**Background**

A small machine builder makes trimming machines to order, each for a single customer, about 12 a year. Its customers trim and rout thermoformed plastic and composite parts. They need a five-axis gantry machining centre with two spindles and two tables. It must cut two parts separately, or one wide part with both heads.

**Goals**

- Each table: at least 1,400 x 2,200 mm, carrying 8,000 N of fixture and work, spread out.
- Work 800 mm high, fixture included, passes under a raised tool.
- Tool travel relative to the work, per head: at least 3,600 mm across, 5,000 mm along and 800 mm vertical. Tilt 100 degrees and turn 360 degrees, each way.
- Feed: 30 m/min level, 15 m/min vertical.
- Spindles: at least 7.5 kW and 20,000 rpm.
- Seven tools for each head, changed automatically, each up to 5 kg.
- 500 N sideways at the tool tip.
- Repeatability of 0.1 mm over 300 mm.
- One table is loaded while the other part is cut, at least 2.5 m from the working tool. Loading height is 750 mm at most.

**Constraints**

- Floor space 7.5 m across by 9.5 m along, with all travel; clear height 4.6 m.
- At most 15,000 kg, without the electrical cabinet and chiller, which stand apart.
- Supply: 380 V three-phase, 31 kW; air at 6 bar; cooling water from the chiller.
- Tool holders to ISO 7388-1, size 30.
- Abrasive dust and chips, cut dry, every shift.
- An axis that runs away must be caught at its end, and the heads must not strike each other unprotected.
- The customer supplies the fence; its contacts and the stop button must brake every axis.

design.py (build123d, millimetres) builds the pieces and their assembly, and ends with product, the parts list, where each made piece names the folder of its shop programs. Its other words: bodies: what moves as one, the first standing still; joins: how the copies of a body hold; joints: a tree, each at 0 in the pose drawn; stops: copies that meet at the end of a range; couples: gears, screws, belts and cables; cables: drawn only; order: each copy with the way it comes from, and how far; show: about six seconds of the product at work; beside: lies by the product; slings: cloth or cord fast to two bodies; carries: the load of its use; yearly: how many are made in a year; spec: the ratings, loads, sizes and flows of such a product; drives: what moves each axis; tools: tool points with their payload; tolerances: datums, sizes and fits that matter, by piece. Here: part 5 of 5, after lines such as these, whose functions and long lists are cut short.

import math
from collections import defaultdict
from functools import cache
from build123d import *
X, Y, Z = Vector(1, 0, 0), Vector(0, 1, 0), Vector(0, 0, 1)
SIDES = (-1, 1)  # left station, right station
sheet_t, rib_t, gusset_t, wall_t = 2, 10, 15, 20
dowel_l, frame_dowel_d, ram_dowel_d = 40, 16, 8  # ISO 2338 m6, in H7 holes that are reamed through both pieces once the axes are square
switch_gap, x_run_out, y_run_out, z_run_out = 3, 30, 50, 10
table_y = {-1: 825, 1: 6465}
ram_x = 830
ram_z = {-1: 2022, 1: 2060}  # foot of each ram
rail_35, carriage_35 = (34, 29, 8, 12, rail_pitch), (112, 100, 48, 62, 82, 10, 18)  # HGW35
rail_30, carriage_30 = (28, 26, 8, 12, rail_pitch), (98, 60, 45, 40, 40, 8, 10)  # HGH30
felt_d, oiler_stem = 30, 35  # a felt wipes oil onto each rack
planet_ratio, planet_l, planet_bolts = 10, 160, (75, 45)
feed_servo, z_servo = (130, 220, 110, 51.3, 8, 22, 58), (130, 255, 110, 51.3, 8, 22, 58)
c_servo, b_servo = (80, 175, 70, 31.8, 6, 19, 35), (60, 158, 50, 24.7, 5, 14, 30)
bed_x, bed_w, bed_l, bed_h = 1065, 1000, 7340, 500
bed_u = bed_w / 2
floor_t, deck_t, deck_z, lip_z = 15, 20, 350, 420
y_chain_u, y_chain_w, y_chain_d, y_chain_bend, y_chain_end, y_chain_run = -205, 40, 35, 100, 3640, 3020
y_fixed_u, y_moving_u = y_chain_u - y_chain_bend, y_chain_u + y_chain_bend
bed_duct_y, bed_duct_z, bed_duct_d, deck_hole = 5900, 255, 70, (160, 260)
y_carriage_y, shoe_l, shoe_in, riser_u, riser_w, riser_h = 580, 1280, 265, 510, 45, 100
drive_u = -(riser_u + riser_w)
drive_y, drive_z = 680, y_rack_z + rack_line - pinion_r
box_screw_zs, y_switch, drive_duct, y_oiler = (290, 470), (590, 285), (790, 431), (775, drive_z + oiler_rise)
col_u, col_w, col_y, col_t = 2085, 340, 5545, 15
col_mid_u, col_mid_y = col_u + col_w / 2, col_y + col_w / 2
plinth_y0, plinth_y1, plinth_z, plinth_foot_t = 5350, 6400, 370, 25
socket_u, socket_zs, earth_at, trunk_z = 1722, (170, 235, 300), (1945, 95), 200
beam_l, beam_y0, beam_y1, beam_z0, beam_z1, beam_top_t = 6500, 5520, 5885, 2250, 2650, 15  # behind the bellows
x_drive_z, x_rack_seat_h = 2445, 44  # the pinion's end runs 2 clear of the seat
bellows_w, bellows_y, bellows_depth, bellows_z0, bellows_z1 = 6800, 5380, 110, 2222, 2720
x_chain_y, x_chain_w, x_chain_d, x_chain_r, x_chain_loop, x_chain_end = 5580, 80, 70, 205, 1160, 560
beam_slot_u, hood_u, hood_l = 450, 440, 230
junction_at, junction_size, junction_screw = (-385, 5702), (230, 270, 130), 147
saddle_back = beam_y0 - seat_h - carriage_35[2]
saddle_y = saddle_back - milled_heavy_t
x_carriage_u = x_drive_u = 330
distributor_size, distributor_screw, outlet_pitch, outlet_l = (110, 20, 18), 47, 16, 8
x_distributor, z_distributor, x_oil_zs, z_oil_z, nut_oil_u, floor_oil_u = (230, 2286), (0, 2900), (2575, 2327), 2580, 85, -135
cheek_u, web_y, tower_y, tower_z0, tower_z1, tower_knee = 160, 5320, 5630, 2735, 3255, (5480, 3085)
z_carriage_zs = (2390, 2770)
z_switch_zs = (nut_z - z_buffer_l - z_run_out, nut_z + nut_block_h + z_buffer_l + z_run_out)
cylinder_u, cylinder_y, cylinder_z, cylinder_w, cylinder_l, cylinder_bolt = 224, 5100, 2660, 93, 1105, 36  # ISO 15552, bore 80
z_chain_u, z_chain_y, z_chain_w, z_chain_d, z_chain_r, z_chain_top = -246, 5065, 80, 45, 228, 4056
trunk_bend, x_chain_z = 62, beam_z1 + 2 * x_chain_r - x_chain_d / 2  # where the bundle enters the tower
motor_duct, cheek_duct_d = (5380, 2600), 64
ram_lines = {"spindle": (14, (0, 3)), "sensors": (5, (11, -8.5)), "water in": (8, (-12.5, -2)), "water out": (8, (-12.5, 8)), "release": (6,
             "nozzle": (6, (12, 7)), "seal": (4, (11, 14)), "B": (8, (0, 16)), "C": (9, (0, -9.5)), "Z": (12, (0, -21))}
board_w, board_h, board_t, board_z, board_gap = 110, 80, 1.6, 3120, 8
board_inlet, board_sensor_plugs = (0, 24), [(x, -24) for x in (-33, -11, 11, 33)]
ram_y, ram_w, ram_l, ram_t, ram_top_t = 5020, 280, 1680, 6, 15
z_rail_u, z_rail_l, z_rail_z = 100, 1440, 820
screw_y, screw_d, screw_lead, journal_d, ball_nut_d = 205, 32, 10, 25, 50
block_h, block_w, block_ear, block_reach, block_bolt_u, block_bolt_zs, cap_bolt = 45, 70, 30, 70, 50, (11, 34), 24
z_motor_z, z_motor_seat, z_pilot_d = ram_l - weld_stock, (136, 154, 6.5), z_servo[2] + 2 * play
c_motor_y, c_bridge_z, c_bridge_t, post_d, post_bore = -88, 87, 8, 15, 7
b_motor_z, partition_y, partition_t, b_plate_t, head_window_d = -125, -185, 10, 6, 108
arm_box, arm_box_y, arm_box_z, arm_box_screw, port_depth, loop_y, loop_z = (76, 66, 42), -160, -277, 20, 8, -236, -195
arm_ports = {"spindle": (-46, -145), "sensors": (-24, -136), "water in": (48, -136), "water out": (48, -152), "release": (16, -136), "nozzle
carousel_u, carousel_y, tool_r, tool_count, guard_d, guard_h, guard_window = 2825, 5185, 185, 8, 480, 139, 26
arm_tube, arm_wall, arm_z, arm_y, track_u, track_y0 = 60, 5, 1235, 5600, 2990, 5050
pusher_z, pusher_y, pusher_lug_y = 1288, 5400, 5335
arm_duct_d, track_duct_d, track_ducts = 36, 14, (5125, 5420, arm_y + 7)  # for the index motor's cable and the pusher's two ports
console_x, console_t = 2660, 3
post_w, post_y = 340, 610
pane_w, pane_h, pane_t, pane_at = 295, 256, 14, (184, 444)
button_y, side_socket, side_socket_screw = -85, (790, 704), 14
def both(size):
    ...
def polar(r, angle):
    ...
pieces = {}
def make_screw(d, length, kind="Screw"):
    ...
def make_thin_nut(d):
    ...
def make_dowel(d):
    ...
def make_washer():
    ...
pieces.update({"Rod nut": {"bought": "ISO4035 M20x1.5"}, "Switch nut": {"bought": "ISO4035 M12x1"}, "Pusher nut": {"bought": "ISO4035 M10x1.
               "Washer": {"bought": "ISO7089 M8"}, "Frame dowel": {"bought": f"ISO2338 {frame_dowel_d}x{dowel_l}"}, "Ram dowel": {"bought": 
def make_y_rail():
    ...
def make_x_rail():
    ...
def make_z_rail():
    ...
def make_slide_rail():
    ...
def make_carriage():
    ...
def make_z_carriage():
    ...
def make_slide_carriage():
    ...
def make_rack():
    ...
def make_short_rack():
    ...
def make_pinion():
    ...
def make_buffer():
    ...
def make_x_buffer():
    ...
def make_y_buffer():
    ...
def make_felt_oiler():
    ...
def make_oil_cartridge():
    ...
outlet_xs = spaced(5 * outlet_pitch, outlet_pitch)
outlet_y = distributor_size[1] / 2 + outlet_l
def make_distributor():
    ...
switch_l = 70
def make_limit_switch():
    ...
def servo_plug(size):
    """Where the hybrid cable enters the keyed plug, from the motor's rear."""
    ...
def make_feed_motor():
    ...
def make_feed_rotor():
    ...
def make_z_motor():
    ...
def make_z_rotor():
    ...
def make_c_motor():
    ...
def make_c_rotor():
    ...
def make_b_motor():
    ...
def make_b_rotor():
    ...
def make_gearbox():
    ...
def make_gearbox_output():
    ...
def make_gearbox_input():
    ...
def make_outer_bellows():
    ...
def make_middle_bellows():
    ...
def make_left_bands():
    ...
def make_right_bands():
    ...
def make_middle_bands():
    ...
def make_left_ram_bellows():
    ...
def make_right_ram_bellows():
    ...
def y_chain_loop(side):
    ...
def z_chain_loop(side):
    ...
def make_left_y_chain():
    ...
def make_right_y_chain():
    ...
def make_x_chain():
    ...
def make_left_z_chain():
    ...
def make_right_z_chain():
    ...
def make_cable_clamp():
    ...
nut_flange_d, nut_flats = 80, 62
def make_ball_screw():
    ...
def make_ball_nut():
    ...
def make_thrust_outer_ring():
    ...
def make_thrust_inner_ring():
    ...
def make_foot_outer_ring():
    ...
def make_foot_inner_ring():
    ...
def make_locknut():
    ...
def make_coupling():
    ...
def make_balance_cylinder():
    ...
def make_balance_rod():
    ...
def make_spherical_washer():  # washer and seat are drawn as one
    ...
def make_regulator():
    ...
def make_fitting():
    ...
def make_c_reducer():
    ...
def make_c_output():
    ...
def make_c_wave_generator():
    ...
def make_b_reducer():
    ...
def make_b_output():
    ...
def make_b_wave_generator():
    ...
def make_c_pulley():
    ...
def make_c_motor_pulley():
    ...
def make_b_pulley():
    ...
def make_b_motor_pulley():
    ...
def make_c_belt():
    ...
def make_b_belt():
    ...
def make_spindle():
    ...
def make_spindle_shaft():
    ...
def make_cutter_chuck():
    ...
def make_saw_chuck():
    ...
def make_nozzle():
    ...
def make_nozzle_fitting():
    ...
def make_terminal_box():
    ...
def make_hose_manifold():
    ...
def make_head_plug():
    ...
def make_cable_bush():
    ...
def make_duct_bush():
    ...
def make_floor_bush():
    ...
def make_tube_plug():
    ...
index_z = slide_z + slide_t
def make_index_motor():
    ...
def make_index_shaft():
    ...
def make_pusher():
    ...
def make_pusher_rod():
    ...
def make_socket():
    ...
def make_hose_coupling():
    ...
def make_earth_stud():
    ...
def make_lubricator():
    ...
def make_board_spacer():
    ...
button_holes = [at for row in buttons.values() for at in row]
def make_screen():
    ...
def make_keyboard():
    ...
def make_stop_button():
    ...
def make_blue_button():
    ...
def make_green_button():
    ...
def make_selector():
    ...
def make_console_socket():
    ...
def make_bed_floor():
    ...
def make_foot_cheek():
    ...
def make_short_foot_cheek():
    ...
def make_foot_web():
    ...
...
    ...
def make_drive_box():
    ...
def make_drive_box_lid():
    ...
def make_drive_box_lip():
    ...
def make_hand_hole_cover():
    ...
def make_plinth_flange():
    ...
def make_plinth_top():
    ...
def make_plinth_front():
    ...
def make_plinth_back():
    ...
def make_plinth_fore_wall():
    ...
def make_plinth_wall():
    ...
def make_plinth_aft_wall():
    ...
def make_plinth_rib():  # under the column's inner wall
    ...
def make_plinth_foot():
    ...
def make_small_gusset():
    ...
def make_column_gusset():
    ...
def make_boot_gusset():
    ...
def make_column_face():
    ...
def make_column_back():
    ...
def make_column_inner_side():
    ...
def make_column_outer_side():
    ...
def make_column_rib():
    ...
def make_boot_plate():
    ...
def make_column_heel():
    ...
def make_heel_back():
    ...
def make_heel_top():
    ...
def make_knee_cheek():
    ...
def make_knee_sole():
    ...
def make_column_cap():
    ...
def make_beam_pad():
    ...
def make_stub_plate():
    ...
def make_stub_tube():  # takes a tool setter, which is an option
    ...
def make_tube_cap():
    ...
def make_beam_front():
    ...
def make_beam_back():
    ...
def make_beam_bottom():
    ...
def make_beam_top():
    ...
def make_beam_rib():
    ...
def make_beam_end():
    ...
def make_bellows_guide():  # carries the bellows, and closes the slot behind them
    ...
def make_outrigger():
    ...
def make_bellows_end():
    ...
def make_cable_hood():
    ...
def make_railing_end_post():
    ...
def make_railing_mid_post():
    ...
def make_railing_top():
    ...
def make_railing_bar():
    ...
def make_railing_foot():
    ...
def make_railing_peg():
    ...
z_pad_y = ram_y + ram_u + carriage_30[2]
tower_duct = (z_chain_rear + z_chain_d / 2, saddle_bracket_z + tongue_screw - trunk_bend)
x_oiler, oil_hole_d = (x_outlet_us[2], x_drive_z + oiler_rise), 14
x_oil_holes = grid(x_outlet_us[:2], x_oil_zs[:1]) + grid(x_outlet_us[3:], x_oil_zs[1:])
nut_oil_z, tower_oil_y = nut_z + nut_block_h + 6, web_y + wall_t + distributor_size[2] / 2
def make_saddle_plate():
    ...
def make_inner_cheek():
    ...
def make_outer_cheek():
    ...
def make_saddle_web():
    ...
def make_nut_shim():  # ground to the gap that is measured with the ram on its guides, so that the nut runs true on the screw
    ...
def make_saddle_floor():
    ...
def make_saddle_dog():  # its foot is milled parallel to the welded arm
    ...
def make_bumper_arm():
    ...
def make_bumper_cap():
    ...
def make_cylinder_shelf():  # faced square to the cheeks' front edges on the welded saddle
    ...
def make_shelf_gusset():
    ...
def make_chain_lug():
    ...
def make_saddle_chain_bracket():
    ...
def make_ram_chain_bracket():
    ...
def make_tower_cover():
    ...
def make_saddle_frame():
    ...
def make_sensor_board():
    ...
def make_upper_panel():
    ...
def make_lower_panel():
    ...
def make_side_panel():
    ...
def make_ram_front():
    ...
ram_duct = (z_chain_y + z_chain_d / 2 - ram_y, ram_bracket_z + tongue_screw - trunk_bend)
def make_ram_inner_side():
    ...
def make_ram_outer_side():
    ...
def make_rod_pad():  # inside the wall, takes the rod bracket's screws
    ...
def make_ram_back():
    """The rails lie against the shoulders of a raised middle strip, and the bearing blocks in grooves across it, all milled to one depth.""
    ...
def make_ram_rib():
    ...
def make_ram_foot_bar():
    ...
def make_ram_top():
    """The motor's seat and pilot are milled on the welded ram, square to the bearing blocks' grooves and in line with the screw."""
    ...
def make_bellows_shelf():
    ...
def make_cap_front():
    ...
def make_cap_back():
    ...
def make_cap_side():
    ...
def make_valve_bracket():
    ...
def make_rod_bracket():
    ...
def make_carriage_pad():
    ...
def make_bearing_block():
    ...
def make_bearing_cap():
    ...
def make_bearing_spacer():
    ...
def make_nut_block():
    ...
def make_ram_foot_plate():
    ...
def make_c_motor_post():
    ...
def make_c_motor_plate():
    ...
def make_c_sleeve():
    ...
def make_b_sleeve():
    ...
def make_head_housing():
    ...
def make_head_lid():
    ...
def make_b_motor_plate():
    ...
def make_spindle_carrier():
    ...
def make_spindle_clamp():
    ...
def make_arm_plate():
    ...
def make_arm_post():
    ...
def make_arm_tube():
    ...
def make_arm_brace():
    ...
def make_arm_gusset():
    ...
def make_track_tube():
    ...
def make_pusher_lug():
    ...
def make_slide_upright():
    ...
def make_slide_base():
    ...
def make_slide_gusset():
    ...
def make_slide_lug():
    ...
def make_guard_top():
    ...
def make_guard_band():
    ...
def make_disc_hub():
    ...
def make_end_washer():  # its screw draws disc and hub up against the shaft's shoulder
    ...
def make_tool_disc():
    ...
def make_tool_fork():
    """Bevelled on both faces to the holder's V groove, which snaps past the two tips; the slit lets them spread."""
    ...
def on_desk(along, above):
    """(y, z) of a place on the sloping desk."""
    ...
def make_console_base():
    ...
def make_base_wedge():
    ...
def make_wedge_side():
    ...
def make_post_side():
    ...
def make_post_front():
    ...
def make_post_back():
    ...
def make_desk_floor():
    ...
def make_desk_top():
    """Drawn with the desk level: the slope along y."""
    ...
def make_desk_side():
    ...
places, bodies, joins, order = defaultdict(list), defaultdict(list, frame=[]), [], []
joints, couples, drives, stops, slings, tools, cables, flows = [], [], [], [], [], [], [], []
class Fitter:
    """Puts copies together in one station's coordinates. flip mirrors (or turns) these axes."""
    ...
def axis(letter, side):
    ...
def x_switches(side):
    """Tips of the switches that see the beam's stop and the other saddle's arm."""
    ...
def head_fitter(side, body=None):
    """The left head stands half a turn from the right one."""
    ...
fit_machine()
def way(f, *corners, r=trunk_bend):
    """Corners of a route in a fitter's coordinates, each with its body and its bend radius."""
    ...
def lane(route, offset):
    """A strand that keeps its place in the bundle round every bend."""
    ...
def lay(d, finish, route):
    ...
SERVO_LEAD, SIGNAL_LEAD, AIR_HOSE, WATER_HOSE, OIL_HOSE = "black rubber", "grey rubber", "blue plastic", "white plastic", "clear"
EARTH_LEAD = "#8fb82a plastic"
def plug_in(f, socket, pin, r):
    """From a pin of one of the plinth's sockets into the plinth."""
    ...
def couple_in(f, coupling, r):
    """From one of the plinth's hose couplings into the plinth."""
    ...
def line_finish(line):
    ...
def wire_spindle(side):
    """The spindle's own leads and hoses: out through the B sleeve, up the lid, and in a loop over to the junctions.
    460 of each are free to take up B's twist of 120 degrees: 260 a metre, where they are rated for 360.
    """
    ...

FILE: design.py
def wire_head(side):
    """Up the column, along the beam, through both chains, down the ram and through C's hollow reducer to the junctions in the arm.

    From its clamp in the ram's wall to the head's neck the bundle hangs free for 1.65 m, which takes up C's twist of 540 degrees:
    330 a metre, where its lines are rated for 360.
    """
    frame = Fitter(flip=(side, 1))
    saddle = Fitter((side * ram_x, 0, 0), (side, 1), axis("X", side))
    ram = Fitter((side * ram_x, ram_y, ram_z[side]), (side, 1), axis("Z", side))
    head = head_fitter(side)
    beam_z, x_bend, z_bend = (beam_z0 + beam_z1) / 2, x_chain_r - x_chain_d / 2, z_chain_r - z_chain_d / 2
    low_z, crown_z, tower_u = x_chain_z - 2 * x_bend, z_chain_loop(side) + z_bend, 80
    to_tower = (way(frame, (col_mid_u, col_mid_y + 200, trunk_z), (col_mid_u, col_mid_y, trunk_z), (col_mid_u, col_mid_y, beam_z), (beam_slot_u, col_mid_y, beam_z),
                    (beam_slot_u, x_chain_y, beam_z), (beam_slot_u, x_chain_y, low_z))
                + way(saddle, (x_chain_loop + x_bend, x_chain_y, low_z), (x_chain_loop + x_bend, x_chain_y, x_chain_z), r=x_bend)
                + way(saddle, (tower_u, x_chain_y, x_chain_z)))
    to_ram = (to_tower + way(saddle, (tower_u, x_chain_y, tower_duct[1]), (-5, x_chain_y, tower_duct[1]), (-95, *tower_duct), (z_chain_u, *tower_duct))
              + way(saddle, (z_chain_u, tower_duct[0], crown_z), (z_chain_u, ram_y + ram_duct[0], crown_z), r=z_bend) + way(ram, (z_chain_u, *ram_duct), (0, *ram_duct)))
    whole = to_ram + way(ram, (0, ram_duct[0], 0))

    def strand(place, part=to_ram):
        return lane(whole, frame.way((place[0], 0, place[1])))[:len(part)]

    def to_arm(line, start, neck, *corners, r):
        """neck: its place in the C sleeve."""
        port = way(head, (*arm_ports[line], arm_box_z + 45), (*arm_ports[line], arm_box_z + arm_box[2] / 2 - port_depth), r=r)
        lay(ram_lines[line][0], line_finish(line), start + strand(ram_lines[line][1]) + way(head, (*neck, 200), r=200) + way(head, *corners, r=r) + port)

    # The cables pass the B motor on one side, the hoses on the other
    to_arm("spindle", plug_in(frame, 2, -20, 70), (-10, -1), (-10, -1, -122), (-62, -42, -135), (-62, -145, -135), r=43)
    to_arm("sensors", plug_in(frame, 2, 30, 30), (-7, 11), (-7, 11, -146), (-44, -10, -148), (-44, -136, -148), r=18)
    hoses = {"water in": (4, 6), "water out": (12.5, 6), "release": (5, -1.5), "nozzle": (11.5, -1.5), "seal": (8.5, 11.5)}
    for coupling, (line, (x, y)) in enumerate(hoses.items()):
        level, flank = -140 - y, 50 + x
        to_arm(line, couple_in(frame, coupling, 40), (x, y), (x, y, level), (flank, y - 20, level), (flank, -138 - y, level), r=25)

    def to_servo(line, pin, *rest, part=to_ram):
        lay(ram_lines[line][0], SERVO_LEAD, plug_in(frame, 1, pin, 60) + strand(ram_lines[line][1], part) + sum(rest, []))

    out, _, back = servo_plug(b_servo)
    to_servo("B", -12, way(head, (3, -13, 200), r=200), way(head, (3, -13, -70), (out, -13, b_motor_z), (out, partition_y + back, b_motor_z), r=26))
    out, _, back = servo_plug(c_servo)
    to_servo("C", 2, way(ram, (out, -60, 560), (out, c_motor_y, 340), (out, c_motor_y, c_bridge_z + c_bridge_t + back), r=60))
    out, _, back = servo_plug(z_servo)
    to_servo("Z", -28, way(ram, (0, ram_duct[0], ram_duct[1] - ram_lines["Z"][1][1]), (0, 44, z_motor_z + back + 42), (0, screw_y - out, z_motor_z + back + 42),
                           (0, screw_y - out, z_motor_z + back), r=39), part=to_ram[:-1])
    out, _, back = servo_plug(feed_servo)
    plug_y, duct_z = saddle_y - planet_l - back, motor_duct[1] + 8
    lay(12, SERVO_LEAD, plug_in(frame, 1, 18, 60) + strand((-23, 0), to_tower)
        + way(saddle, (tower_u, motor_duct[0], 2800), (tower_u, motor_duct[0], duct_z), (x_drive_u, motor_duct[0], duct_z), (x_drive_u, plug_y - 42, duct_z),
              (x_drive_u, plug_y - 42, x_drive_z + out), (x_drive_u, plug_y, x_drive_z + out), r=40))
    port_z, duct_y, duct_z = cylinder_z + 20, motor_duct[0] + 12, motor_duct[1] - 8
    lay(12, AIR_HOSE, couple_in(frame, 5, 60) + strand((-14, 19), to_tower)
        + way(saddle, (105, duct_y, 2800), (105, duct_y, duct_z), (cylinder_u, duct_y, duct_z), (cylinder_u, duct_y, port_z), (cylinder_u, cylinder_y + cylinder_w / 2, port_z), r=40))

    plug_y, inlet_z = web_y + wall_t + board_gap + board_t + 7, board_z + board_inlet[1]
    lay(7, SIGNAL_LEAD, plug_in(frame, 1, 34, 40) + strand((-14, -16), to_tower[:-1])
        + way(saddle, (0, x_chain_y - 14, x_chain_z + 16), (0, plug_y + 70, inlet_z), (0, plug_y, inlet_z), r=30))
    beam_stop, other_saddle = [(u, y - switch_l, z, -1) for u, y, z in x_switches(side)]
    z_stops = [(0, ram_y + screw_y + block_reach + switch_gap + switch_l, z, 1) for z in z_switch_zs]
    for (u, y, z, heading), (plug_u, plug_z) in zip([other_saddle, *z_stops, beam_stop], board_sensor_plugs):
        lay(4, SIGNAL_LEAD, way(saddle, (u, y, z), (u, y + 16 * heading, z), (plug_u, plug_y + 24, board_z + plug_z), (plug_u, plug_y, board_z + plug_z), r=13))

    pump = Fitter((junction_at[0] + 7 * side, junction_at[1], 0))
    lay(4, OIL_HOSE, way(pump, (0, 0, beam_z0), (0, 0, beam_z - 50), r=25) + way(frame, (beam_slot_u - 12, x_chain_y + 17, beam_z - 50), r=25) + strand((17, 12), to_tower)[5:-1]
        + way(saddle, (130, x_chain_y + 17, x_chain_z - 12), (130, tower_oil_y, z_distributor[1]), (distributor_size[0] / 2, tower_oil_y, z_distributor[1]), r=25))
    if side < 0:
        lay(6, SIGNAL_LEAD, plug_in(frame, 1, 46, 36) + strand((0, -36), to_tower[:3])
            + way(frame, (-junction_at[0], junction_at[1] - 9, beam_z - 36), (-junction_at[0], junction_at[1] - 9, beam_z0), r=30))


def pipe_oil(side):
    """A metered line to each carriage, the ball nut and the rack's felt."""
    saddle, half = Fitter((side * ram_x, 0, 0), (side, 1), axis("X", side)), distributor_size[0] / 2

    def line(*corners):
        lay(4, OIL_HOSE, way(saddle, *corners, r=12.5))

    y, z, nipple_y = tower_oil_y, z_distributor[1] - outlet_y, z_pad_y - 10
    for outlet, u, carriage_z in zip(outlet_xs[:2] + outlet_xs[3:], (-z_rail_u - 3, 3 - z_rail_u, z_rail_u - 3, z_rail_u + 3), z_carriage_zs + z_carriage_zs[::-1]):
        end_z = carriage_z + math.copysign(carriage_30[0] / 2, z_oil_z - carriage_z)
        line((outlet, y, z), (outlet, y, z - 20), (u, y, z - 20 - abs(u - outlet)), (u, y, z_oil_z), (u, nipple_y, z_oil_z), (u, nipple_y, end_z))
    port_u, port_y = polar(nut_flange_d / 2, 22.5)
    line((0, y, z), (0, y, z - 20), (nut_oil_u, y, nut_oil_z + 24), (nut_oil_u, y, nut_oil_z), (nut_oil_u, ram_y + screw_y + 2 * port_y, nut_oil_z), (port_u, ram_y + screw_y + port_y, nut_oil_z))

    front_y, (middle, level) = saddle_y - distributor_size[2] / 2, x_distributor
    line((-half, y, z_distributor[1]), (floor_oil_u, y, z_distributor[1]), (floor_oil_u, y, level), (middle - half - 40, front_y, level), (middle - half, front_y, level))
    for (u, z), s in zip(x_oil_holes, SIDES * 2):
        line((u, front_y, level + outlet_y), (u, front_y, z), (u, saddle_back + 10, z), (s * (x_carriage_u - carriage_35[0] / 2 + 1), saddle_back + 10, z))
    stem_y = saddle_y - oiler_stem
    line((middle, front_y, level + outlet_y), (middle, front_y, level + 50), (middle, stem_y - 16, level + 110), (middle, stem_y - 16, x_oiler[1]), (middle, stem_y, x_oiler[1]))


def wire_table(side):
    """Through the plinth's flange into the bed, up through the deck, round the chain, and along the shoe to the drive box."""
    frame, bed = Fitter(flip=(side, 1)), Fitter((side * bed_x, 0, 0), (side, 1))
    table = Fitter((side * bed_x, table_y[side], 0), (side, 1), axis("Y", side))
    low_z, turn_y, cross_y, (duct_y, duct_z) = deck_z + 12, y_chain_loop(side) - y_chain_bend, shoe_l / 2 + 28, drive_duct
    in_bed = (plug_in(frame, 0, -10, 62) + way(frame, (socket_u - 10, bed_duct_y + 200, bed_duct_z), (socket_u - 10, bed_duct_y, bed_duct_z))
              + way(bed, (y_fixed_u, bed_duct_y, bed_duct_z), (y_fixed_u, bed_duct_y, low_z), r=50)
              + way(bed, (y_fixed_u, turn_y, low_z), (y_moving_u, turn_y, low_z), r=y_chain_bend) + way(table, (y_moving_u, 120, low_z)))
    on_table = way(table, (y_moving_u, 120, low_z), (y_moving_u, 260, duct_z), (20 - shoe_in, 460, duct_z), (20 - shoe_in, cross_y, duct_z), (15 - bed_u, cross_y, duct_z),
                   (drive_u + 15, duct_y, duct_z), (drive_u - 65, duct_y, duct_z), r=45)
    out, _, back = servo_plug(feed_servo)
    plug_u = drive_u - wall_t - planet_l - back
    lay(12, SERVO_LEAD, in_bed + on_table[1:-1]
        + way(table, (drive_u - 200, duct_y, duct_z), (plug_u - 42, duct_y, drive_z + out), (plug_u - 42, drive_y, drive_z + out), (plug_u, drive_y, drive_z + out), r=40))
    lay(4, SIGNAL_LEAD, lane(in_bed, frame.way(X * -10)) + lane(on_table, frame.way(X * -10))[1:-1]
        + way(table, (drive_u - 65, duct_y - 10, duct_z), (drive_u - 65, y_switch[0], duct_z), (drive_u - 65, *y_switch), (-bed_u - rib_t - switch_gap - switch_l, *y_switch), r=20))
    lay(6, EARTH_LEAD, plug_in(frame, 0, 44, 20) + way(frame, (earth_at[0], plinth_y1 - 100, earth_at[1]), (earth_at[0], plinth_y1 - col_t - 10, earth_at[1]), r=20))


def wire_carousel(side):
    """Out of the column, through the arm and the track."""
    frame, slide = Fitter(flip=(side, 1)), Fitter(flip=(side, 1), body=axis("Carousel slide ", side))
    u = col_mid_u + 38
    route = (way(frame, (u, col_mid_y + 200, trunk_z), (u, col_mid_y, trunk_z), (u, col_mid_y, 1040), (u, arm_y, arm_z))
             + way(frame, (track_u, arm_y, arm_z), (track_u, track_y0, arm_z), r=26))
    plug_u, plug_z = carousel_u + 66, index_z + 160
    lay(8, SIGNAL_LEAD, plug_in(frame, 0, 28, 50) + route[:-1] + way(frame, (track_u, track_ducts[0], arm_z), (track_u, track_ducts[0], plug_z + 45), r=28)
        + way(slide, (plug_u, carousel_y, plug_z + 45), (plug_u, carousel_y, plug_z), r=28))
    front_port, reed_switches = (couple_in(frame, 6, 24), 4, AIR_HOSE, -Z * 7, track_ducts[1] - 1.5), (plug_in(frame, 0, 14, 24), 3, SIGNAL_LEAD, -X * 7, track_ducts[1] + 2.5)
    for start, d, finish, offset, y in (front_port, reed_switches):
        strand = lane(route, frame.way(offset))
        last = frame.way(strand[-1][1])
        lay(d, finish, start + strand[:-1] + way(frame, (last.X, y, last.Z), (track_u, y, pusher_z - 15), r=13))
    lay(4, AIR_HOSE, couple_in(frame, 7, 24) + lane(route, Z * 7)[:-2] + way(frame, (track_u, track_ducts[2], arm_z), (track_u, track_ducts[2], pusher_z - 15), r=14))  # rear port


def wire_console():
    f = Fitter((console_x, 0, 0))
    for s, rise, d, x, along in ((-1, 4, 6, -40, 400), (-1, -4, 6, -20, 200), (-1, 0, 5, -110, pane_at[0] + button_y + 8), (1, 0, 6, 40, 200)):
        stop = d == 5  # screen, operator panel, the stop button's two channels, and the handwheel
        start = Vector(s * (post_w / 2 - 18), side_socket[0] + 5 * stop, side_socket[1] + rise)
        lead_in_at = [(x / 2, *on_desk(190, -120)), (x / 2, *on_desk(170, -41)), (x, *on_desk(along, -41))] if stop else [(x, *on_desk(along, -120))]
        lay(d, SIGNAL_LEAD, way(f, start, start - X * (70 * s), *lead_in_at, (x, *on_desk(along, -2.5 if stop else -30.5)), r=3.3 * d))
    for x, y in button_holes[1:]:  # each other button lies between the operator panel's 24 V and one of its inputs
        for pole in both(4):
            lay(2, SIGNAL_LEAD, way(f, *[(x + pole, *on_desk(pane_at[0] + y + along, above)) for along, above in ((0, -2.5), (0, -42), (22, -42), (22, -30.5))], r=8))


for station in SIDES:
    wire_head(station)
    wire_spindle(station)
    pipe_oil(station)
    wire_table(station)
    wire_carousel(station)
wire_console()


if __name__ == "__main__":
    assembly = Compound(children=[
        *[at * make_bed_floor() for at in places["Bed floor"]],  # Bed floor
        *[at * make_foot_cheek() for at in places["Foot cheek"]],  # Foot cheek
        *[at * make_foot_web() for at in places["Foot web"]],  # Foot web
        *[at * make_foot_sole() for at in places["Foot sole"]],  # Foot sole
        *[at * make_foot_pad() for at in places["Foot pad"]],  # Foot pad
        *[at * make_short_foot_cheek() for at in places["Short foot cheek"]],  # Short foot cheek
        *[at * make_short_foot_sole() for at in places["Short foot sole"]],  # Short foot sole
        *[at * make_plain_foot_pad() for at in places["Plain foot pad"]],  # Plain foot pad
        *[at * make_bed_rib() for at in places["Bed rib"]],  # Bed rib
        *[at * make_bed_end_rib() for at in places["Bed end rib"]],  # Bed end rib
        *[at * make_bed_inner_wall() for at in places["Bed inner wall"]],  # Bed inner wall
        *[at * make_bed_outer_wall() for at in places["Bed outer wall"]],  # Bed outer wall
        *[at * make_bed_deck() for at in places["Bed deck"]],  # Bed deck
        *[at * make_rail_seat() for at in places["Rail seat"]],  # Rail seat
        *[at * make_y_rack_seat() for at in places["Y rack seat"]],  # Y rack seat
        *[at * make_y_buffer_lug() for at in places["Y buffer lug"]],  # Y buffer lug
        *[at * make_stop_gusset() for at in places["Stop gusset"]],  # Stop gusset
        *[at * make_stand_lug() for at in places["Stand lug"]],  # Stand lug
        *[at * make_cover_spine() for at in places["Cover spine"]],  # Cover spine
        *[at * make_chain_guide() for at in places["Chain guide"]],  # Chain guide
        *[at * make_switch_dog() for at in places["Switch dog"]],  # Switch dog
        *[at * make_tie_lug() for at in places["Tie lug"]],  # Tie lug
        *[at * make_bed_pad() for at in places["Bed pad"]],  # Bed pad
        *[at * make_tie_tube() for at in places["Tie tube"]],  # Tie tube
        *[at * make_tie_plate() for at in places["Tie plate"]],  # Tie plate
        *[at * make_tie_gusset() for at in places["Tie gusset"]],  # Tie gusset
        *[at * make_y_rail() for at in places["Y rail"]],  # Y rail
        *[at * make_rack() for at in places["Rack"]],  # Rack
        *[at * make_carriage() for at in places["Carriage"]],  # Carriage
        *[at * make_y_buffer() for at in places["Y buffer"]],  # Y buffer
        *[at * make_table_shoe() for at in places["Table shoe"]],  # Table shoe
        *[at * make_table_riser() for at in places["Table riser"]],  # Table riser
        *[at * make_chain_tab() for at in places["Chain tab"]],  # Chain tab
        *[at * make_shoe_striker() for at in places["Shoe striker"]],  # Shoe striker
        *[at * make_left_y_chain() for at in places["Left Y chain"]],  # Left Y chain
        *[at * make_cover_stand() for at in places["Cover stand"]],  # Cover stand
        *[at * make_bed_end_plate() for at in places["Bed end plate"]],  # Bed end plate
        *[at * make_bed_cover() for at in places["Bed cover"]],  # Bed cover
        *[at * make_cover_lip() for at in places["Cover lip"]],  # Cover lip
        *[at * make_cover_clip() for at in places["Cover clip"]],  # Cover clip
        *[at * make_table_side_tube() for at in places["Table side tube"]],  # Table side tube
        *[at * make_table_cross_tube() for at in places["Table cross tube"]],  # Table cross tube
        *[at * make_table_end_tube() for at in places["Table end tube"]],  # Table end tube
        *[at * make_table_strip() for at in places["Table strip"]],  # Table strip
        *[at * make_table_top() for at in places["Table top"]],  # Table top
        *[at * make_y_drive_plate() for at in places["Y drive plate"]],  # Y drive plate
        *[at * make_felt_oiler() for at in places["Felt oiler"]],  # Felt oiler
        *[at * make_thin_nut(12) for at in places["Switch nut"]],  # Switch nut
        *[at * make_oil_cartridge() for at in places["Oil cartridge"]],  # Oil cartridge
        *[at * make_gearbox() for at in places["Gearbox"]],  # Gearbox
        *[at * make_gearbox_output() for at in places["Gearbox output"]],  # Gearbox output
        *[at * make_gearbox_input() for at in places["Gearbox input"]],  # Gearbox input
        *[at * make_pinion() for at in places["Pinion"]],  # Pinion
        *[at * make_feed_motor() for at in places["Feed motor"]],  # Feed motor
        *[at * make_feed_rotor() for at in places["Feed rotor"]],  # Feed rotor
        *[at * make_limit_switch() for at in places["Limit switch"]],  # Limit switch
        *[at * make_drive_box() for at in places["Drive box"]],  # Drive box
        *[at * make_drive_box_lid() for at in places["Drive box lid"]],  # Drive box lid
        *[at * make_drive_box_lip() for at in places["Drive box lip"]],  # Drive box lip
        *[at * make_right_y_chain() for at in places["Right Y chain"]],  # Right Y chain
        *[at * make_plinth_top() for at in places["Plinth top"]],  # Plinth top
        *[at * make_plinth_front() for at in places["Plinth front"]],  # Plinth front
        *[at * make_plinth_back() for at in places["Plinth back"]],  # Plinth back
        *[at * make_plinth_rib() for at in places["Plinth rib"]],  # Plinth rib
        *[at * make_plinth_wall() for at in places["Plinth wall"]],  # Plinth wall
        *[at * make_plinth_fore_wall() for at in places["Plinth fore wall"]],  # Plinth fore wall
        *[at * make_plinth_aft_wall() for at in places["Plinth aft wall"]],  # Plinth aft wall
        *[at * make_plinth_flange() for at in places["Plinth flange"]],  # Plinth flange
        *[at * make_plinth_foot() for at in places["Plinth foot"]],  # Plinth foot
        *[at * make_small_gusset() for at in places["Small gusset"]],  # Small gusset
        *[at * make_column_face() for at in places["Column face"]],  # Column face
        *[at * make_column_inner_side() for at in places["Column inner side"]],  # Column inner side
        *[at * make_column_rib() for at in places["Column rib"]],  # Column rib
        *[at * make_column_outer_side() for at in places["Column outer side"]],  # Column outer side
        *[at * make_column_back() for at in places["Column back"]],  # Column back
        *[at * make_column_cap() for at in places["Column cap"]],  # Column cap
        *[at * make_knee_cheek() for at in places["Knee cheek"]],  # Knee cheek
        *[at * make_knee_sole() for at in places["Knee sole"]],  # Knee sole
        *[at * make_boot_plate() for at in places["Boot plate"]],  # Boot plate
        *[at * make_boot_gusset() for at in places["Boot gusset"]],  # Boot gusset
        *[at * make_column_gusset() for at in places["Column gusset"]],  # Column gusset
        *[at * make_column_heel() for at in places["Column heel"]],  # Column heel
        *[at * make_heel_back() for at in places["Heel back"]],  # Heel back
        *[at * make_heel_top() for at in places["Heel top"]],  # Heel top
        *[at * make_dowel(frame_dowel_d) for at in places["Frame dowel"]],  # Frame dowel
        *[at * make_socket() for at in places["Socket"]],  # Socket
        *[at * make_hose_coupling() for at in places["Hose coupling"]],  # Hose coupling
        *[at * make_earth_stud() for at in places["Earth stud"]],  # Earth stud
        *[at * make_hand_hole_cover() for at in places["Hand hole cover"]],  # Hand hole cover
        *[at * make_stub_plate() for at in places["Stub plate"]],  # Stub plate
        *[at * make_stub_tube() for at in places["Stub tube"]],  # Stub tube
        *[at * make_tube_cap() for at in places["Tube cap"]],  # Tube cap
        *[at * make_beam_bottom() for at in places["Beam bottom"]],  # Beam bottom
        *[at * make_beam_rib() for at in places["Beam rib"]],  # Beam rib
        *[at * make_beam_end() for at in places["Beam end"]],  # Beam end
        *[at * make_beam_front() for at in places["Beam front"]],  # Beam front
        *[at * make_beam_back() for at in places["Beam back"]],  # Beam back
        *[at * make_beam_top() for at in places["Beam top"]],  # Beam top
        *[at * make_beam_pad() for at in places["Beam pad"]],  # Beam pad
        *[at * make_short_rail_seat() for at in places["Short rail seat"]],  # Short rail seat
        *[at * make_x_rack_seat() for at in places["X rack seat"]],  # X rack seat
        *[at * make_short_rack_seat() for at in places["Short rack seat"]],  # Short rack seat
        *[at * make_bellows_guide() for at in places["Bellows guide"]],  # Bellows guide
        *[at * make_x_buffer_lug() for at in places["X buffer lug"]],  # X buffer lug
        *[at * make_x_rail() for at in places["X rail"]],  # X rail
        *[at * make_short_rack() for at in places["Short rack"]],  # Short rack
        *[at * make_x_buffer() for at in places["X buffer"]],  # X buffer
        *[at * make_lubricator() for at in places["Lubricator"]],  # Lubricator
        *[at * make_saddle_plate() for at in places["Saddle plate"]],  # Saddle plate
        *[at * make_inner_cheek() for at in places["Inner cheek"]],  # Inner cheek
        *[at * make_outer_cheek() for at in places["Outer cheek"]],  # Outer cheek
        *[at * make_saddle_web() for at in places["Saddle web"]],  # Saddle web
        *[at * make_saddle_floor() for at in places["Saddle floor"]],  # Saddle floor
        *[at * make_cylinder_shelf() for at in places["Cylinder shelf"]],  # Cylinder shelf
        *[at * make_shelf_gusset() for at in places["Shelf gusset"]],  # Shelf gusset
        *[at * make_chain_lug() for at in places["Chain lug"]],  # Chain lug
        *[at * make_saddle_chain_bracket() for at in places["Saddle chain bracket"]],  # Saddle chain bracket
        *[at * make_floor_bush() for at in places["Floor bush"]],  # Floor bush
        *[at * make_nut_shim() for at in places["Nut shim"]],  # Nut shim
        *[at * make_distributor() for at in places["Distributor"]],  # Distributor
        *[at * make_saddle_dog() for at in places["Saddle dog"]],  # Saddle dog
        *[at * make_bumper_arm() for at in places["Bumper arm"]],  # Bumper arm
        *[at * make_bumper_cap() for at in places["Bumper cap"]],  # Bumper cap
        *[at * make_saddle_frame() for at in places["Saddle frame"]],  # Saddle frame
        *[at * make_ram_back() for at in places["Ram back"]],  # Ram back
        *[at * make_ram_inner_side() for at in places["Ram inner side"]],  # Ram inner side
        *[at * make_ram_rib() for at in places["Ram rib"]],  # Ram rib
        *[at * make_ram_outer_side() for at in places["Ram outer side"]],  # Ram outer side
        *[at * make_rod_pad() for at in places["Rod pad"]],  # Rod pad
        *[at * make_ram_foot_bar() for at in places["Ram foot bar"]],  # Ram foot bar
        *[at * make_ram_front() for at in places["Ram front"]],  # Ram front
        *[at * make_ram_top() for at in places["Ram top"]],  # Ram top
        *[at * make_ram_chain_bracket() for at in places["Ram chain bracket"]],  # Ram chain bracket
        *[at * make_valve_bracket() for at in places["Valve bracket"]],  # Valve bracket
        *[at * make_bellows_shelf() for at in places["Bellows shelf"]],  # Bellows shelf
        *[at * make_regulator() for at in places["Regulator"]],  # Regulator
        *[at * make_fitting() for at in places["Fitting"]],  # Fitting
        *[at * make_cable_clamp() for at in places["Cable clamp"]],  # Cable clamp
        *[at * make_z_rail() for at in places["Z rail"]],  # Z rail
        *[at * make_z_carriage() for at in places["Z carriage"]],  # Z carriage
        *[at * make_ball_screw() for at in places["Ball screw"]],  # Ball screw
        *[at * make_ball_nut() for at in places["Ball nut"]],  # Ball nut
        *[at * make_nut_block() for at in places["Nut block"]],  # Nut block
        *[at * make_buffer() for at in places["Buffer"]],  # Buffer
        *[at * make_bearing_block() for at in places["Bearing block"]],  # Bearing block
        *[at * make_thrust_outer_ring() for at in places["Thrust outer ring"]],  # Thrust outer ring
        *[at * make_thrust_inner_ring() for at in places["Thrust inner ring"]],  # Thrust inner ring
        *[at * make_bearing_cap() for at in places["Bearing cap"]],  # Bearing cap
        *[at * make_locknut() for at in places["Locknut"]],  # Locknut
        *[at * make_foot_outer_ring() for at in places["Foot outer ring"]],  # Foot outer ring
        *[at * make_foot_inner_ring() for at in places["Foot inner ring"]],  # Foot inner ring
        *[at * make_bearing_spacer() for at in places["Bearing spacer"]],  # Bearing spacer
        *[at * make_coupling() for at in places["Coupling"]],  # Coupling
        *[at * make_z_motor() for at in places["Z motor"]],  # Z motor
        *[at * make_z_rotor() for at in places["Z rotor"]],  # Z rotor
        *[at * make_carriage_pad() for at in places["Carriage pad"]],  # Carriage pad
        *[at * make_washer() for at in places["Washer"]],  # Washer
        *[at * make_ram_foot_plate() for at in places["Ram foot plate"]],  # Ram foot plate
        *[at * make_c_reducer() for at in places["C reducer"]],  # C reducer
        *[at * make_c_output() for at in places["C output"]],  # C output
        *[at * make_c_wave_generator() for at in places["C wave generator"]],  # C wave generator
        *[at * make_c_sleeve() for at in places["C sleeve"]],  # C sleeve
        *[at * make_c_pulley() for at in places["C pulley"]],  # C pulley
        *[at * make_c_motor_post() for at in places["C motor post"]],  # C motor post
        *[at * make_c_motor_plate() for at in places["C motor plate"]],  # C motor plate
        *[at * make_c_motor() for at in places["C motor"]],  # C motor
        *[at * make_c_rotor() for at in places["C rotor"]],  # C rotor
        *[at * make_c_motor_pulley() for at in places["C motor pulley"]],  # C motor pulley
        *[at * make_c_belt() for at in places["C belt"]],  # C belt
        *[at * make_dowel(ram_dowel_d) for at in places["Ram dowel"]],  # Ram dowel
        *[at * make_rod_bracket() for at in places["Rod bracket"]],  # Rod bracket
        *[at * make_balance_cylinder() for at in places["Balance cylinder"]],  # Balance cylinder
        *[at * make_balance_rod() for at in places["Balance rod"]],  # Balance rod
        *[at * make_spherical_washer() for at in places["Spherical washer"]],  # Spherical washer
        *[at * make_thin_nut(20) for at in places["Rod nut"]],  # Rod nut
        *[at * make_cap_front() for at in places["Cap front"]],  # Cap front
        *[at * make_cap_back() for at in places["Cap back"]],  # Cap back
        *[at * make_cap_side() for at in places["Cap side"]],  # Cap side
        *[at * make_upper_panel() for at in places["Upper panel"]],  # Upper panel
        *[at * make_lower_panel() for at in places["Lower panel"]],  # Lower panel
        *[at * make_side_panel() for at in places["Side panel"]],  # Side panel
        *[at * make_left_ram_bellows() for at in places["Left ram bellows"]],  # Left ram bellows
        *[at * make_left_z_chain() for at in places["Left Z chain"]],  # Left Z chain
        *[at * make_head_housing() for at in places["Head housing"]],  # Head housing
        *[at * make_head_plug() for at in places["Head plug"]],  # Head plug
        *[at * make_terminal_box() for at in places["Terminal box"]],  # Terminal box
        *[at * make_hose_manifold() for at in places["Hose manifold"]],  # Hose manifold
        *[at * make_b_reducer() for at in places["B reducer"]],  # B reducer
        *[at * make_b_output() for at in places["B output"]],  # B output
        *[at * make_b_wave_generator() for at in places["B wave generator"]],  # B wave generator
        *[at * make_b_sleeve() for at in places["B sleeve"]],  # B sleeve
        *[at * make_b_pulley() for at in places["B pulley"]],  # B pulley
        *[at * make_b_motor_plate() for at in places["B motor plate"]],  # B motor plate
        *[at * make_b_motor() for at in places["B motor"]],  # B motor
        *[at * make_b_rotor() for at in places["B rotor"]],  # B rotor
        *[at * make_b_motor_pulley() for at in places["B motor pulley"]],  # B motor pulley
        *[at * make_b_belt() for at in places["B belt"]],  # B belt
        *[at * make_head_lid() for at in places["Head lid"]],  # Head lid
        *[at * make_spindle_carrier() for at in places["Spindle carrier"]],  # Spindle carrier
        *[at * make_spindle() for at in places["Spindle"]],  # Spindle
        *[at * make_spindle_shaft() for at in places["Spindle shaft"]],  # Spindle shaft
        *[at * make_spindle_clamp() for at in places["Spindle clamp"]],  # Spindle clamp
        *[at * make_nozzle_fitting() for at in places["Nozzle fitting"]],  # Nozzle fitting
        *[at * make_nozzle() for at in places["Nozzle"]],  # Nozzle
        *[at * make_cutter_chuck() for at in places["Cutter chuck"]],  # Cutter chuck
        *[at * make_board_spacer() for at in places["Board spacer"]],  # Board spacer
        *[at * make_sensor_board() for at in places["Sensor board"]],  # Sensor board
        *[at * make_x_chain() for at in places["X chain"]],  # X chain
        *[at * make_cable_hood() for at in places["Cable hood"]],  # Cable hood
        *[at * make_tower_cover() for at in places["Tower cover"]],  # Tower cover
        *[at * make_arm_plate() for at in places["Arm plate"]],  # Arm plate
        *[at * make_arm_post() for at in places["Arm post"]],  # Arm post

        *[at * make_arm_tube() for at in places["Arm tube"]],  # Arm tube
        *[at * make_arm_brace() for at in places["Arm brace"]],  # Arm brace
        *[at * make_track_tube() for at in places["Track tube"]],  # Track tube
        *[at * make_arm_gusset() for at in places["Arm gusset"]],  # Arm gusset
        *[at * make_pusher_lug() for at in places["Pusher lug"]],  # Pusher lug
        *[at * make_duct_bush() for at in places["Duct bush"]],  # Duct bush
        *[at * make_tube_plug() for at in places["Tube plug"]],  # Tube plug
        *[at * make_cable_bush() for at in places["Cable bush"]],  # Cable bush
        *[at * make_slide_rail() for at in places["Slide rail"]],  # Slide rail
        *[at * make_slide_carriage() for at in places["Slide carriage"]],  # Slide carriage
        *[at * make_slide_upright() for at in places["Slide upright"]],  # Slide upright
        *[at * make_slide_base() for at in places["Slide base"]],  # Slide base
        *[at * make_slide_gusset() for at in places["Slide gusset"]],  # Slide gusset
        *[at * make_slide_lug() for at in places["Slide lug"]],  # Slide lug
        *[at * make_pusher() for at in places["Pusher"]],  # Pusher
        *[at * make_pusher_rod() for at in places["Pusher rod"]],  # Pusher rod
        *[at * make_thin_nut(10) for at in places["Pusher nut"]],  # Pusher nut
        *[at * make_guard_top() for at in places["Guard top"]],  # Guard top
        *[at * make_guard_band() for at in places["Guard band"]],  # Guard band
        *[at * make_index_motor() for at in places["Index motor"]],  # Index motor
        *[at * make_index_shaft() for at in places["Index shaft"]],  # Index shaft
        *[at * make_tool_disc() for at in places["Tool disc"]],  # Tool disc
        *[at * make_disc_hub() for at in places["Disc hub"]],  # Disc hub
        *[at * make_tool_fork() for at in places["Tool fork"]],  # Tool fork
        *[at * make_saw_chuck() for at in places["Saw chuck"]],  # Saw chuck
        *[at * make_end_washer() for at in places["End washer"]],  # End washer
        *[at * make_right_ram_bellows() for at in places["Right ram bellows"]],  # Right ram bellows
        *[at * make_right_z_chain() for at in places["Right Z chain"]],  # Right Z chain
        *[at * make_outrigger() for at in places["Outrigger"]],  # Outrigger
        *[at * make_bellows_end() for at in places["Bellows end"]],  # Bellows end
        *[at * make_outer_bellows() for at in places["Outer bellows"]],  # Outer bellows
        *[at * make_left_bands() for at in places["Left bands"]],  # Left bands
        *[at * make_right_bands() for at in places["Right bands"]],  # Right bands
        *[at * make_middle_bellows() for at in places["Middle bellows"]],  # Middle bellows
        *[at * make_middle_bands() for at in places["Middle bands"]],  # Middle bands
        *[at * make_railing_mid_post() for at in places["Railing mid post"]],  # Railing mid post
        *[at * make_railing_top() for at in places["Railing top"]],  # Railing top
        *[at * make_railing_bar() for at in places["Railing bar"]],  # Railing bar
        *[at * make_railing_end_post() for at in places["Railing end post"]],  # Railing end post
        *[at * make_railing_foot() for at in places["Railing foot"]],  # Railing foot
        *[at * make_railing_peg() for at in places["Railing peg"]],  # Railing peg
        *[at * make_console_base() for at in places["Console base"]],  # Console base
        *[at * make_base_wedge() for at in places["Base wedge"]],  # Base wedge
        *[at * make_wedge_side() for at in places["Wedge side"]],  # Wedge side
        *[at * make_post_side() for at in places["Post side"]],  # Post side
        *[at * make_post_front() for at in places["Post front"]],  # Post front
        *[at * make_post_back() for at in places["Post back"]],  # Post back
        *[at * make_desk_floor() for at in places["Desk floor"]],  # Desk floor
        *[at * make_desk_top() for at in places["Desk top"]],  # Desk top
        *[at * make_desk_side() for at in places["Desk side"]],  # Desk side
        *[at * make_keyboard() for at in places["Keyboard"]],  # Keyboard
        *[at * make_screen() for at in places["Screen"]],  # Screen
        *[at * make_stop_button() for at in places["Stop button"]],  # Stop button
        *[at * make_blue_button() for at in places["Blue button"]],  # Blue button
        *[at * make_green_button() for at in places["Green button"]],  # Green button
        *[at * make_selector() for at in places["Selector"]],  # Selector
        *[at * make_console_socket() for at in places["Console socket"]],  # Console socket
        *[at * make_screw(4, 8, "Button screw") for at in places["Button screw M4x8"]],  # Button screw M4x8
        *[at * make_screw(5, 8, "Button screw") for at in places["Button screw M5x8"]],  # Button screw M5x8
        *[at * make_screw(5, 12, "Button screw") for at in places["Button screw M5x12"]],  # Button screw M5x12
        *[at * make_screw(5, 16, "Button screw") for at in places["Button screw M5x16"]],  # Button screw M5x16
        *[at * make_screw(5, 20, "Button screw") for at in places["Button screw M5x20"]],  # Button screw M5x20
        *[at * make_screw(6, 16, "Button screw") for at in places["Button screw M6x16"]],  # Button screw M6x16
        *[at * make_screw(6, 16, "Countersunk screw") for at in places["Countersunk screw M6x16"]],  # Countersunk screw M6x16
        *[at * make_screw(3, 8) for at in places["Screw M3x8"]],  # Screw M3x8
        *[at * make_screw(3, 12) for at in places["Screw M3x12"]],  # Screw M3x12
        *[at * make_screw(3, 20) for at in places["Screw M3x20"]],  # Screw M3x20
        *[at * make_screw(4, 16) for at in places["Screw M4x16"]],  # Screw M4x16
        *[at * make_screw(5, 12) for at in places["Screw M5x12"]],  # Screw M5x12
        *[at * make_screw(5, 16) for at in places["Screw M5x16"]],  # Screw M5x16
        *[at * make_screw(5, 18) for at in places["Screw M5x18"]],  # Screw M5x18
        *[at * make_screw(5, 20) for at in places["Screw M5x20"]],  # Screw M5x20
        *[at * make_screw(5, 30) for at in places["Screw M5x30"]],  # Screw M5x30
        *[at * make_screw(5, 120) for at in places["Screw M5x120"]],  # Screw M5x120
        *[at * make_screw(6, 16) for at in places["Screw M6x16"]],  # Screw M6x16
        *[at * make_screw(6, 20) for at in places["Screw M6x20"]],  # Screw M6x20
        *[at * make_screw(6, 25) for at in places["Screw M6x25"]],  # Screw M6x25
        *[at * make_screw(6, 30) for at in places["Screw M6x30"]],  # Screw M6x30
        *[at * make_screw(6, 110) for at in places["Screw M6x110"]],  # Screw M6x110
        *[at * make_screw(8, 20) for at in places["Screw M8x20"]],  # Screw M8x20
        *[at * make_screw(8, 25) for at in places["Screw M8x25"]],  # Screw M8x25
        *[at * make_screw(8, 30) for at in places["Screw M8x30"]],  # Screw M8x30
        *[at * make_screw(8, 35) for at in places["Screw M8x35"]],  # Screw M8x35
        *[at * make_screw(8, 40) for at in places["Screw M8x40"]],  # Screw M8x40
        *[at * make_screw(8, 45) for at in places["Screw M8x45"]],  # Screw M8x45
        *[at * make_screw(10, 25) for at in places["Screw M10x25"]],  # Screw M10x25
        *[at * make_screw(10, 30) for at in places["Screw M10x30"]],  # Screw M10x30
        *[at * make_screw(10, 35) for at in places["Screw M10x35"]],  # Screw M10x35
        *[at * make_screw(10, 40) for at in places["Screw M10x40"]],  # Screw M10x40
        *[at * make_screw(10, 80) for at in places["Screw M10x80"]],  # Screw M10x80
        *[at * make_screw(12, 25) for at in places["Screw M12x25"]],  # Screw M12x25
        *[at * make_screw(12, 30) for at in places["Screw M12x30"]],  # Screw M12x30
        *[at * make_screw(12, 35) for at in places["Screw M12x35"]],  # Screw M12x35
        *[at * make_screw(16, 35) for at in places["Screw M16x35"]],  # Screw M16x35
        *[at * make_screw(16, 40) for at in places["Screw M16x40"]],  # Screw M16x40
        *[at * make_screw(20, 45) for at in places["Screw M20x45"]],  # Screw M20x45
        *[at * make_screw(5, 16, "Set screw") for at in places["Set screw M5x16"]],  # Set screw M5x16
    ])

product = {
    "name": "Twin-head, twin-table five-axis gantry machining centre",
    "yearly": 12,
    "pieces": pieces,
    "bodies": dict(bodies),
    "joins": joins,
    "joints": joints,  # X, Y and Z run from buffer to buffer: their travel, and the overtravel at each end; X's inner buffer is the other saddle's
    "stops": stops,
    "couples": couples,
    "slings": slings,
    "drives": drives,
    "tools": tools,
    # The cabinet, chiller and air unit stand apart. On each plinth their leads end at three keyed sockets, and their hoses at eight
    #   couplings, lower down and behind a rib; the console has one socket.
    # Rails: 380 V three-phase with earth, 63 A, from the cabinet's isolator; 560 V DC link from its rectifier, behind two contactors,
    #   with a braking chopper and resistor; 24 V 20 A from its buffered control supply; air 6 bar; cooling water 3 bar, 1.5 l/min a spindle.
    # Earth: a 10 mm2 lead from socket 1 to the stud in each plinth; tables, saddles, rams and heads through their motors' earth cores.
    # Each station has, with one hybrid cable to a servo (power, earth, absolute encoder, and 24 V brake where there is one):
    #   Y servo, 6 A, 18 A peak: drive of 20 A peak, 12 mm cable (2.5 mm2), socket 1, Y chain, in which it bends at 8 diameters
    #   X servo, and Z servo with its 1 A brake: the same drive and cable, socket 2, X chain, and Z chain for Z
    #   C servo, 2.2 A, and B servo, 1.8 A, each with a 0.5 A brake: drives of 8 A peak, 9 and 8 mm cables (0.75 mm2), socket 2, both chains
    #   spindle, 18 A, 36 A peak: converter of 11 kW, 14 mm cable (6 mm2, 90 C: 22 A in the bundle), 70 A contacts of socket 3, to the
    #     terminal box in the arm, and on by four single cores; its clamp sensors and thermistor the same way, 5 mm
    #   spindle hoses, to the manifold in the arm: cooling water in and out, 8 mm; tool release and nozzle, 6 mm; sealing air, 4 mm; couplings 1 to 5
    #   index servo, 0.7 A: drive of 3 A peak, 8 mm cable, and the lead of the pusher's reed switches, socket 1; its two hoses from a 5/2 valve, couplings 7 and 8
    #   X end switch, saddle-to-saddle switch and two Z switches: 4 mm leads to the sensor board (24 V, fused 0.5 A), 7 mm cable to four safe inputs, socket 2
    #   Y limit switch, which meets a dog at either end: 4 mm lead to a safe input, socket 1
    #   balance cylinder: 12 mm hose from a receiver at 5 bar (2270 N, 90 % of the ram's weight), coupling 6
    # Oil pump, 24 V 1 A, with its level switch: relay output and input, 6 mm cable, left socket 2. One line goes to each saddle's two
    #   distributors, which meter it to the eight carriages, the ball nut and the rack's felt. Each table's felt has a cartridge, and its
    #   carriages are greased by hand behind the beds' end plates.
    # Console: screen and operator panel take 24 V and the bus by 6 mm cables. The stop button's two contacts go by a 5 mm cable to
    #   the safety relay. The machine has no guard of its own: the user's fence or light curtain goes to the same relay.
    # Stop button, fence and limit switches give a stop of category 1 (SS1): every drive first brakes its axis at peak current into the
    #   resistor, which stops a loaded table in 45 mm and 0.15 s, a saddle in 22 mm and a spindle in 4 s. Only then are the torque taken off,
    #   the Z, C and B brakes let fall (after 0.3 s) and the contactors opened (after 5 s). If the mains or a drive fails, that drive's
    #   dynamic brake shorts its motor's windings, so that X and Y, which need no holding brake, don't coast.
    # The drives' peak currents are limited, so that the reducers see at most 230 N m on X and Y, 345 on C and 178 on B.
    "cables": cables,
    "order": order,
    "tolerances": {"together": [["Bed pad", "Plinth flange"], ["Column cap", "Beam pad"], ["Inner cheek", "Carriage pad"], ["Outer cheek", "Carriage pad"],
                                ["Ram foot bar", "Ram foot plate"]]},  # the dowels' holes
    "beside": ["Console base-1"],
    "carries": [{"on": [f"Table top-{4 * t + i}" for i in (1, 2, 3, 4)], "newtons": 8000} for t in (0, 1)],
    "show": [
        {"move": {"Y2": -1500, "Y1": 2900}, "seconds": 2},
        {"move": {"X2": 250, "Z2": -450, "B2": 60, "C2": 90, "X1": -200, "Z1": -250, "B1": -45, "C1": -90, "S1": 1440, "S2": 1440}, "seconds": 1.5},
        {"move": {"Y2": -700, "Y1": 3700, "C2": 270, "C1": -270, "X1": -350, "X2": 400, "S1": 2880, "S2": 2880, "Carousel 1": 90, "Carousel 2": 90}, "seconds": 1.5},
        {"move": {"Z1": 0, "Z2": 0, "B1": 0, "B2": 0, "X1": 0, "X2": 0, "C1": -360, "C2": 360, "Carousel slide 1": 165, "Carousel slide 2": 165}, "seconds": 1.2},
    ],
    "spec": {"grams": 15_000_000, "size": [bellows_w, None, None], "volts": 380, "watts": 31000, "flows": flows,
             "loads": [{"on": tool["on"], "newtons": 500, "way": [1, 0, 0], "at": tool["at"]} for tool in tools[:1]]},
}
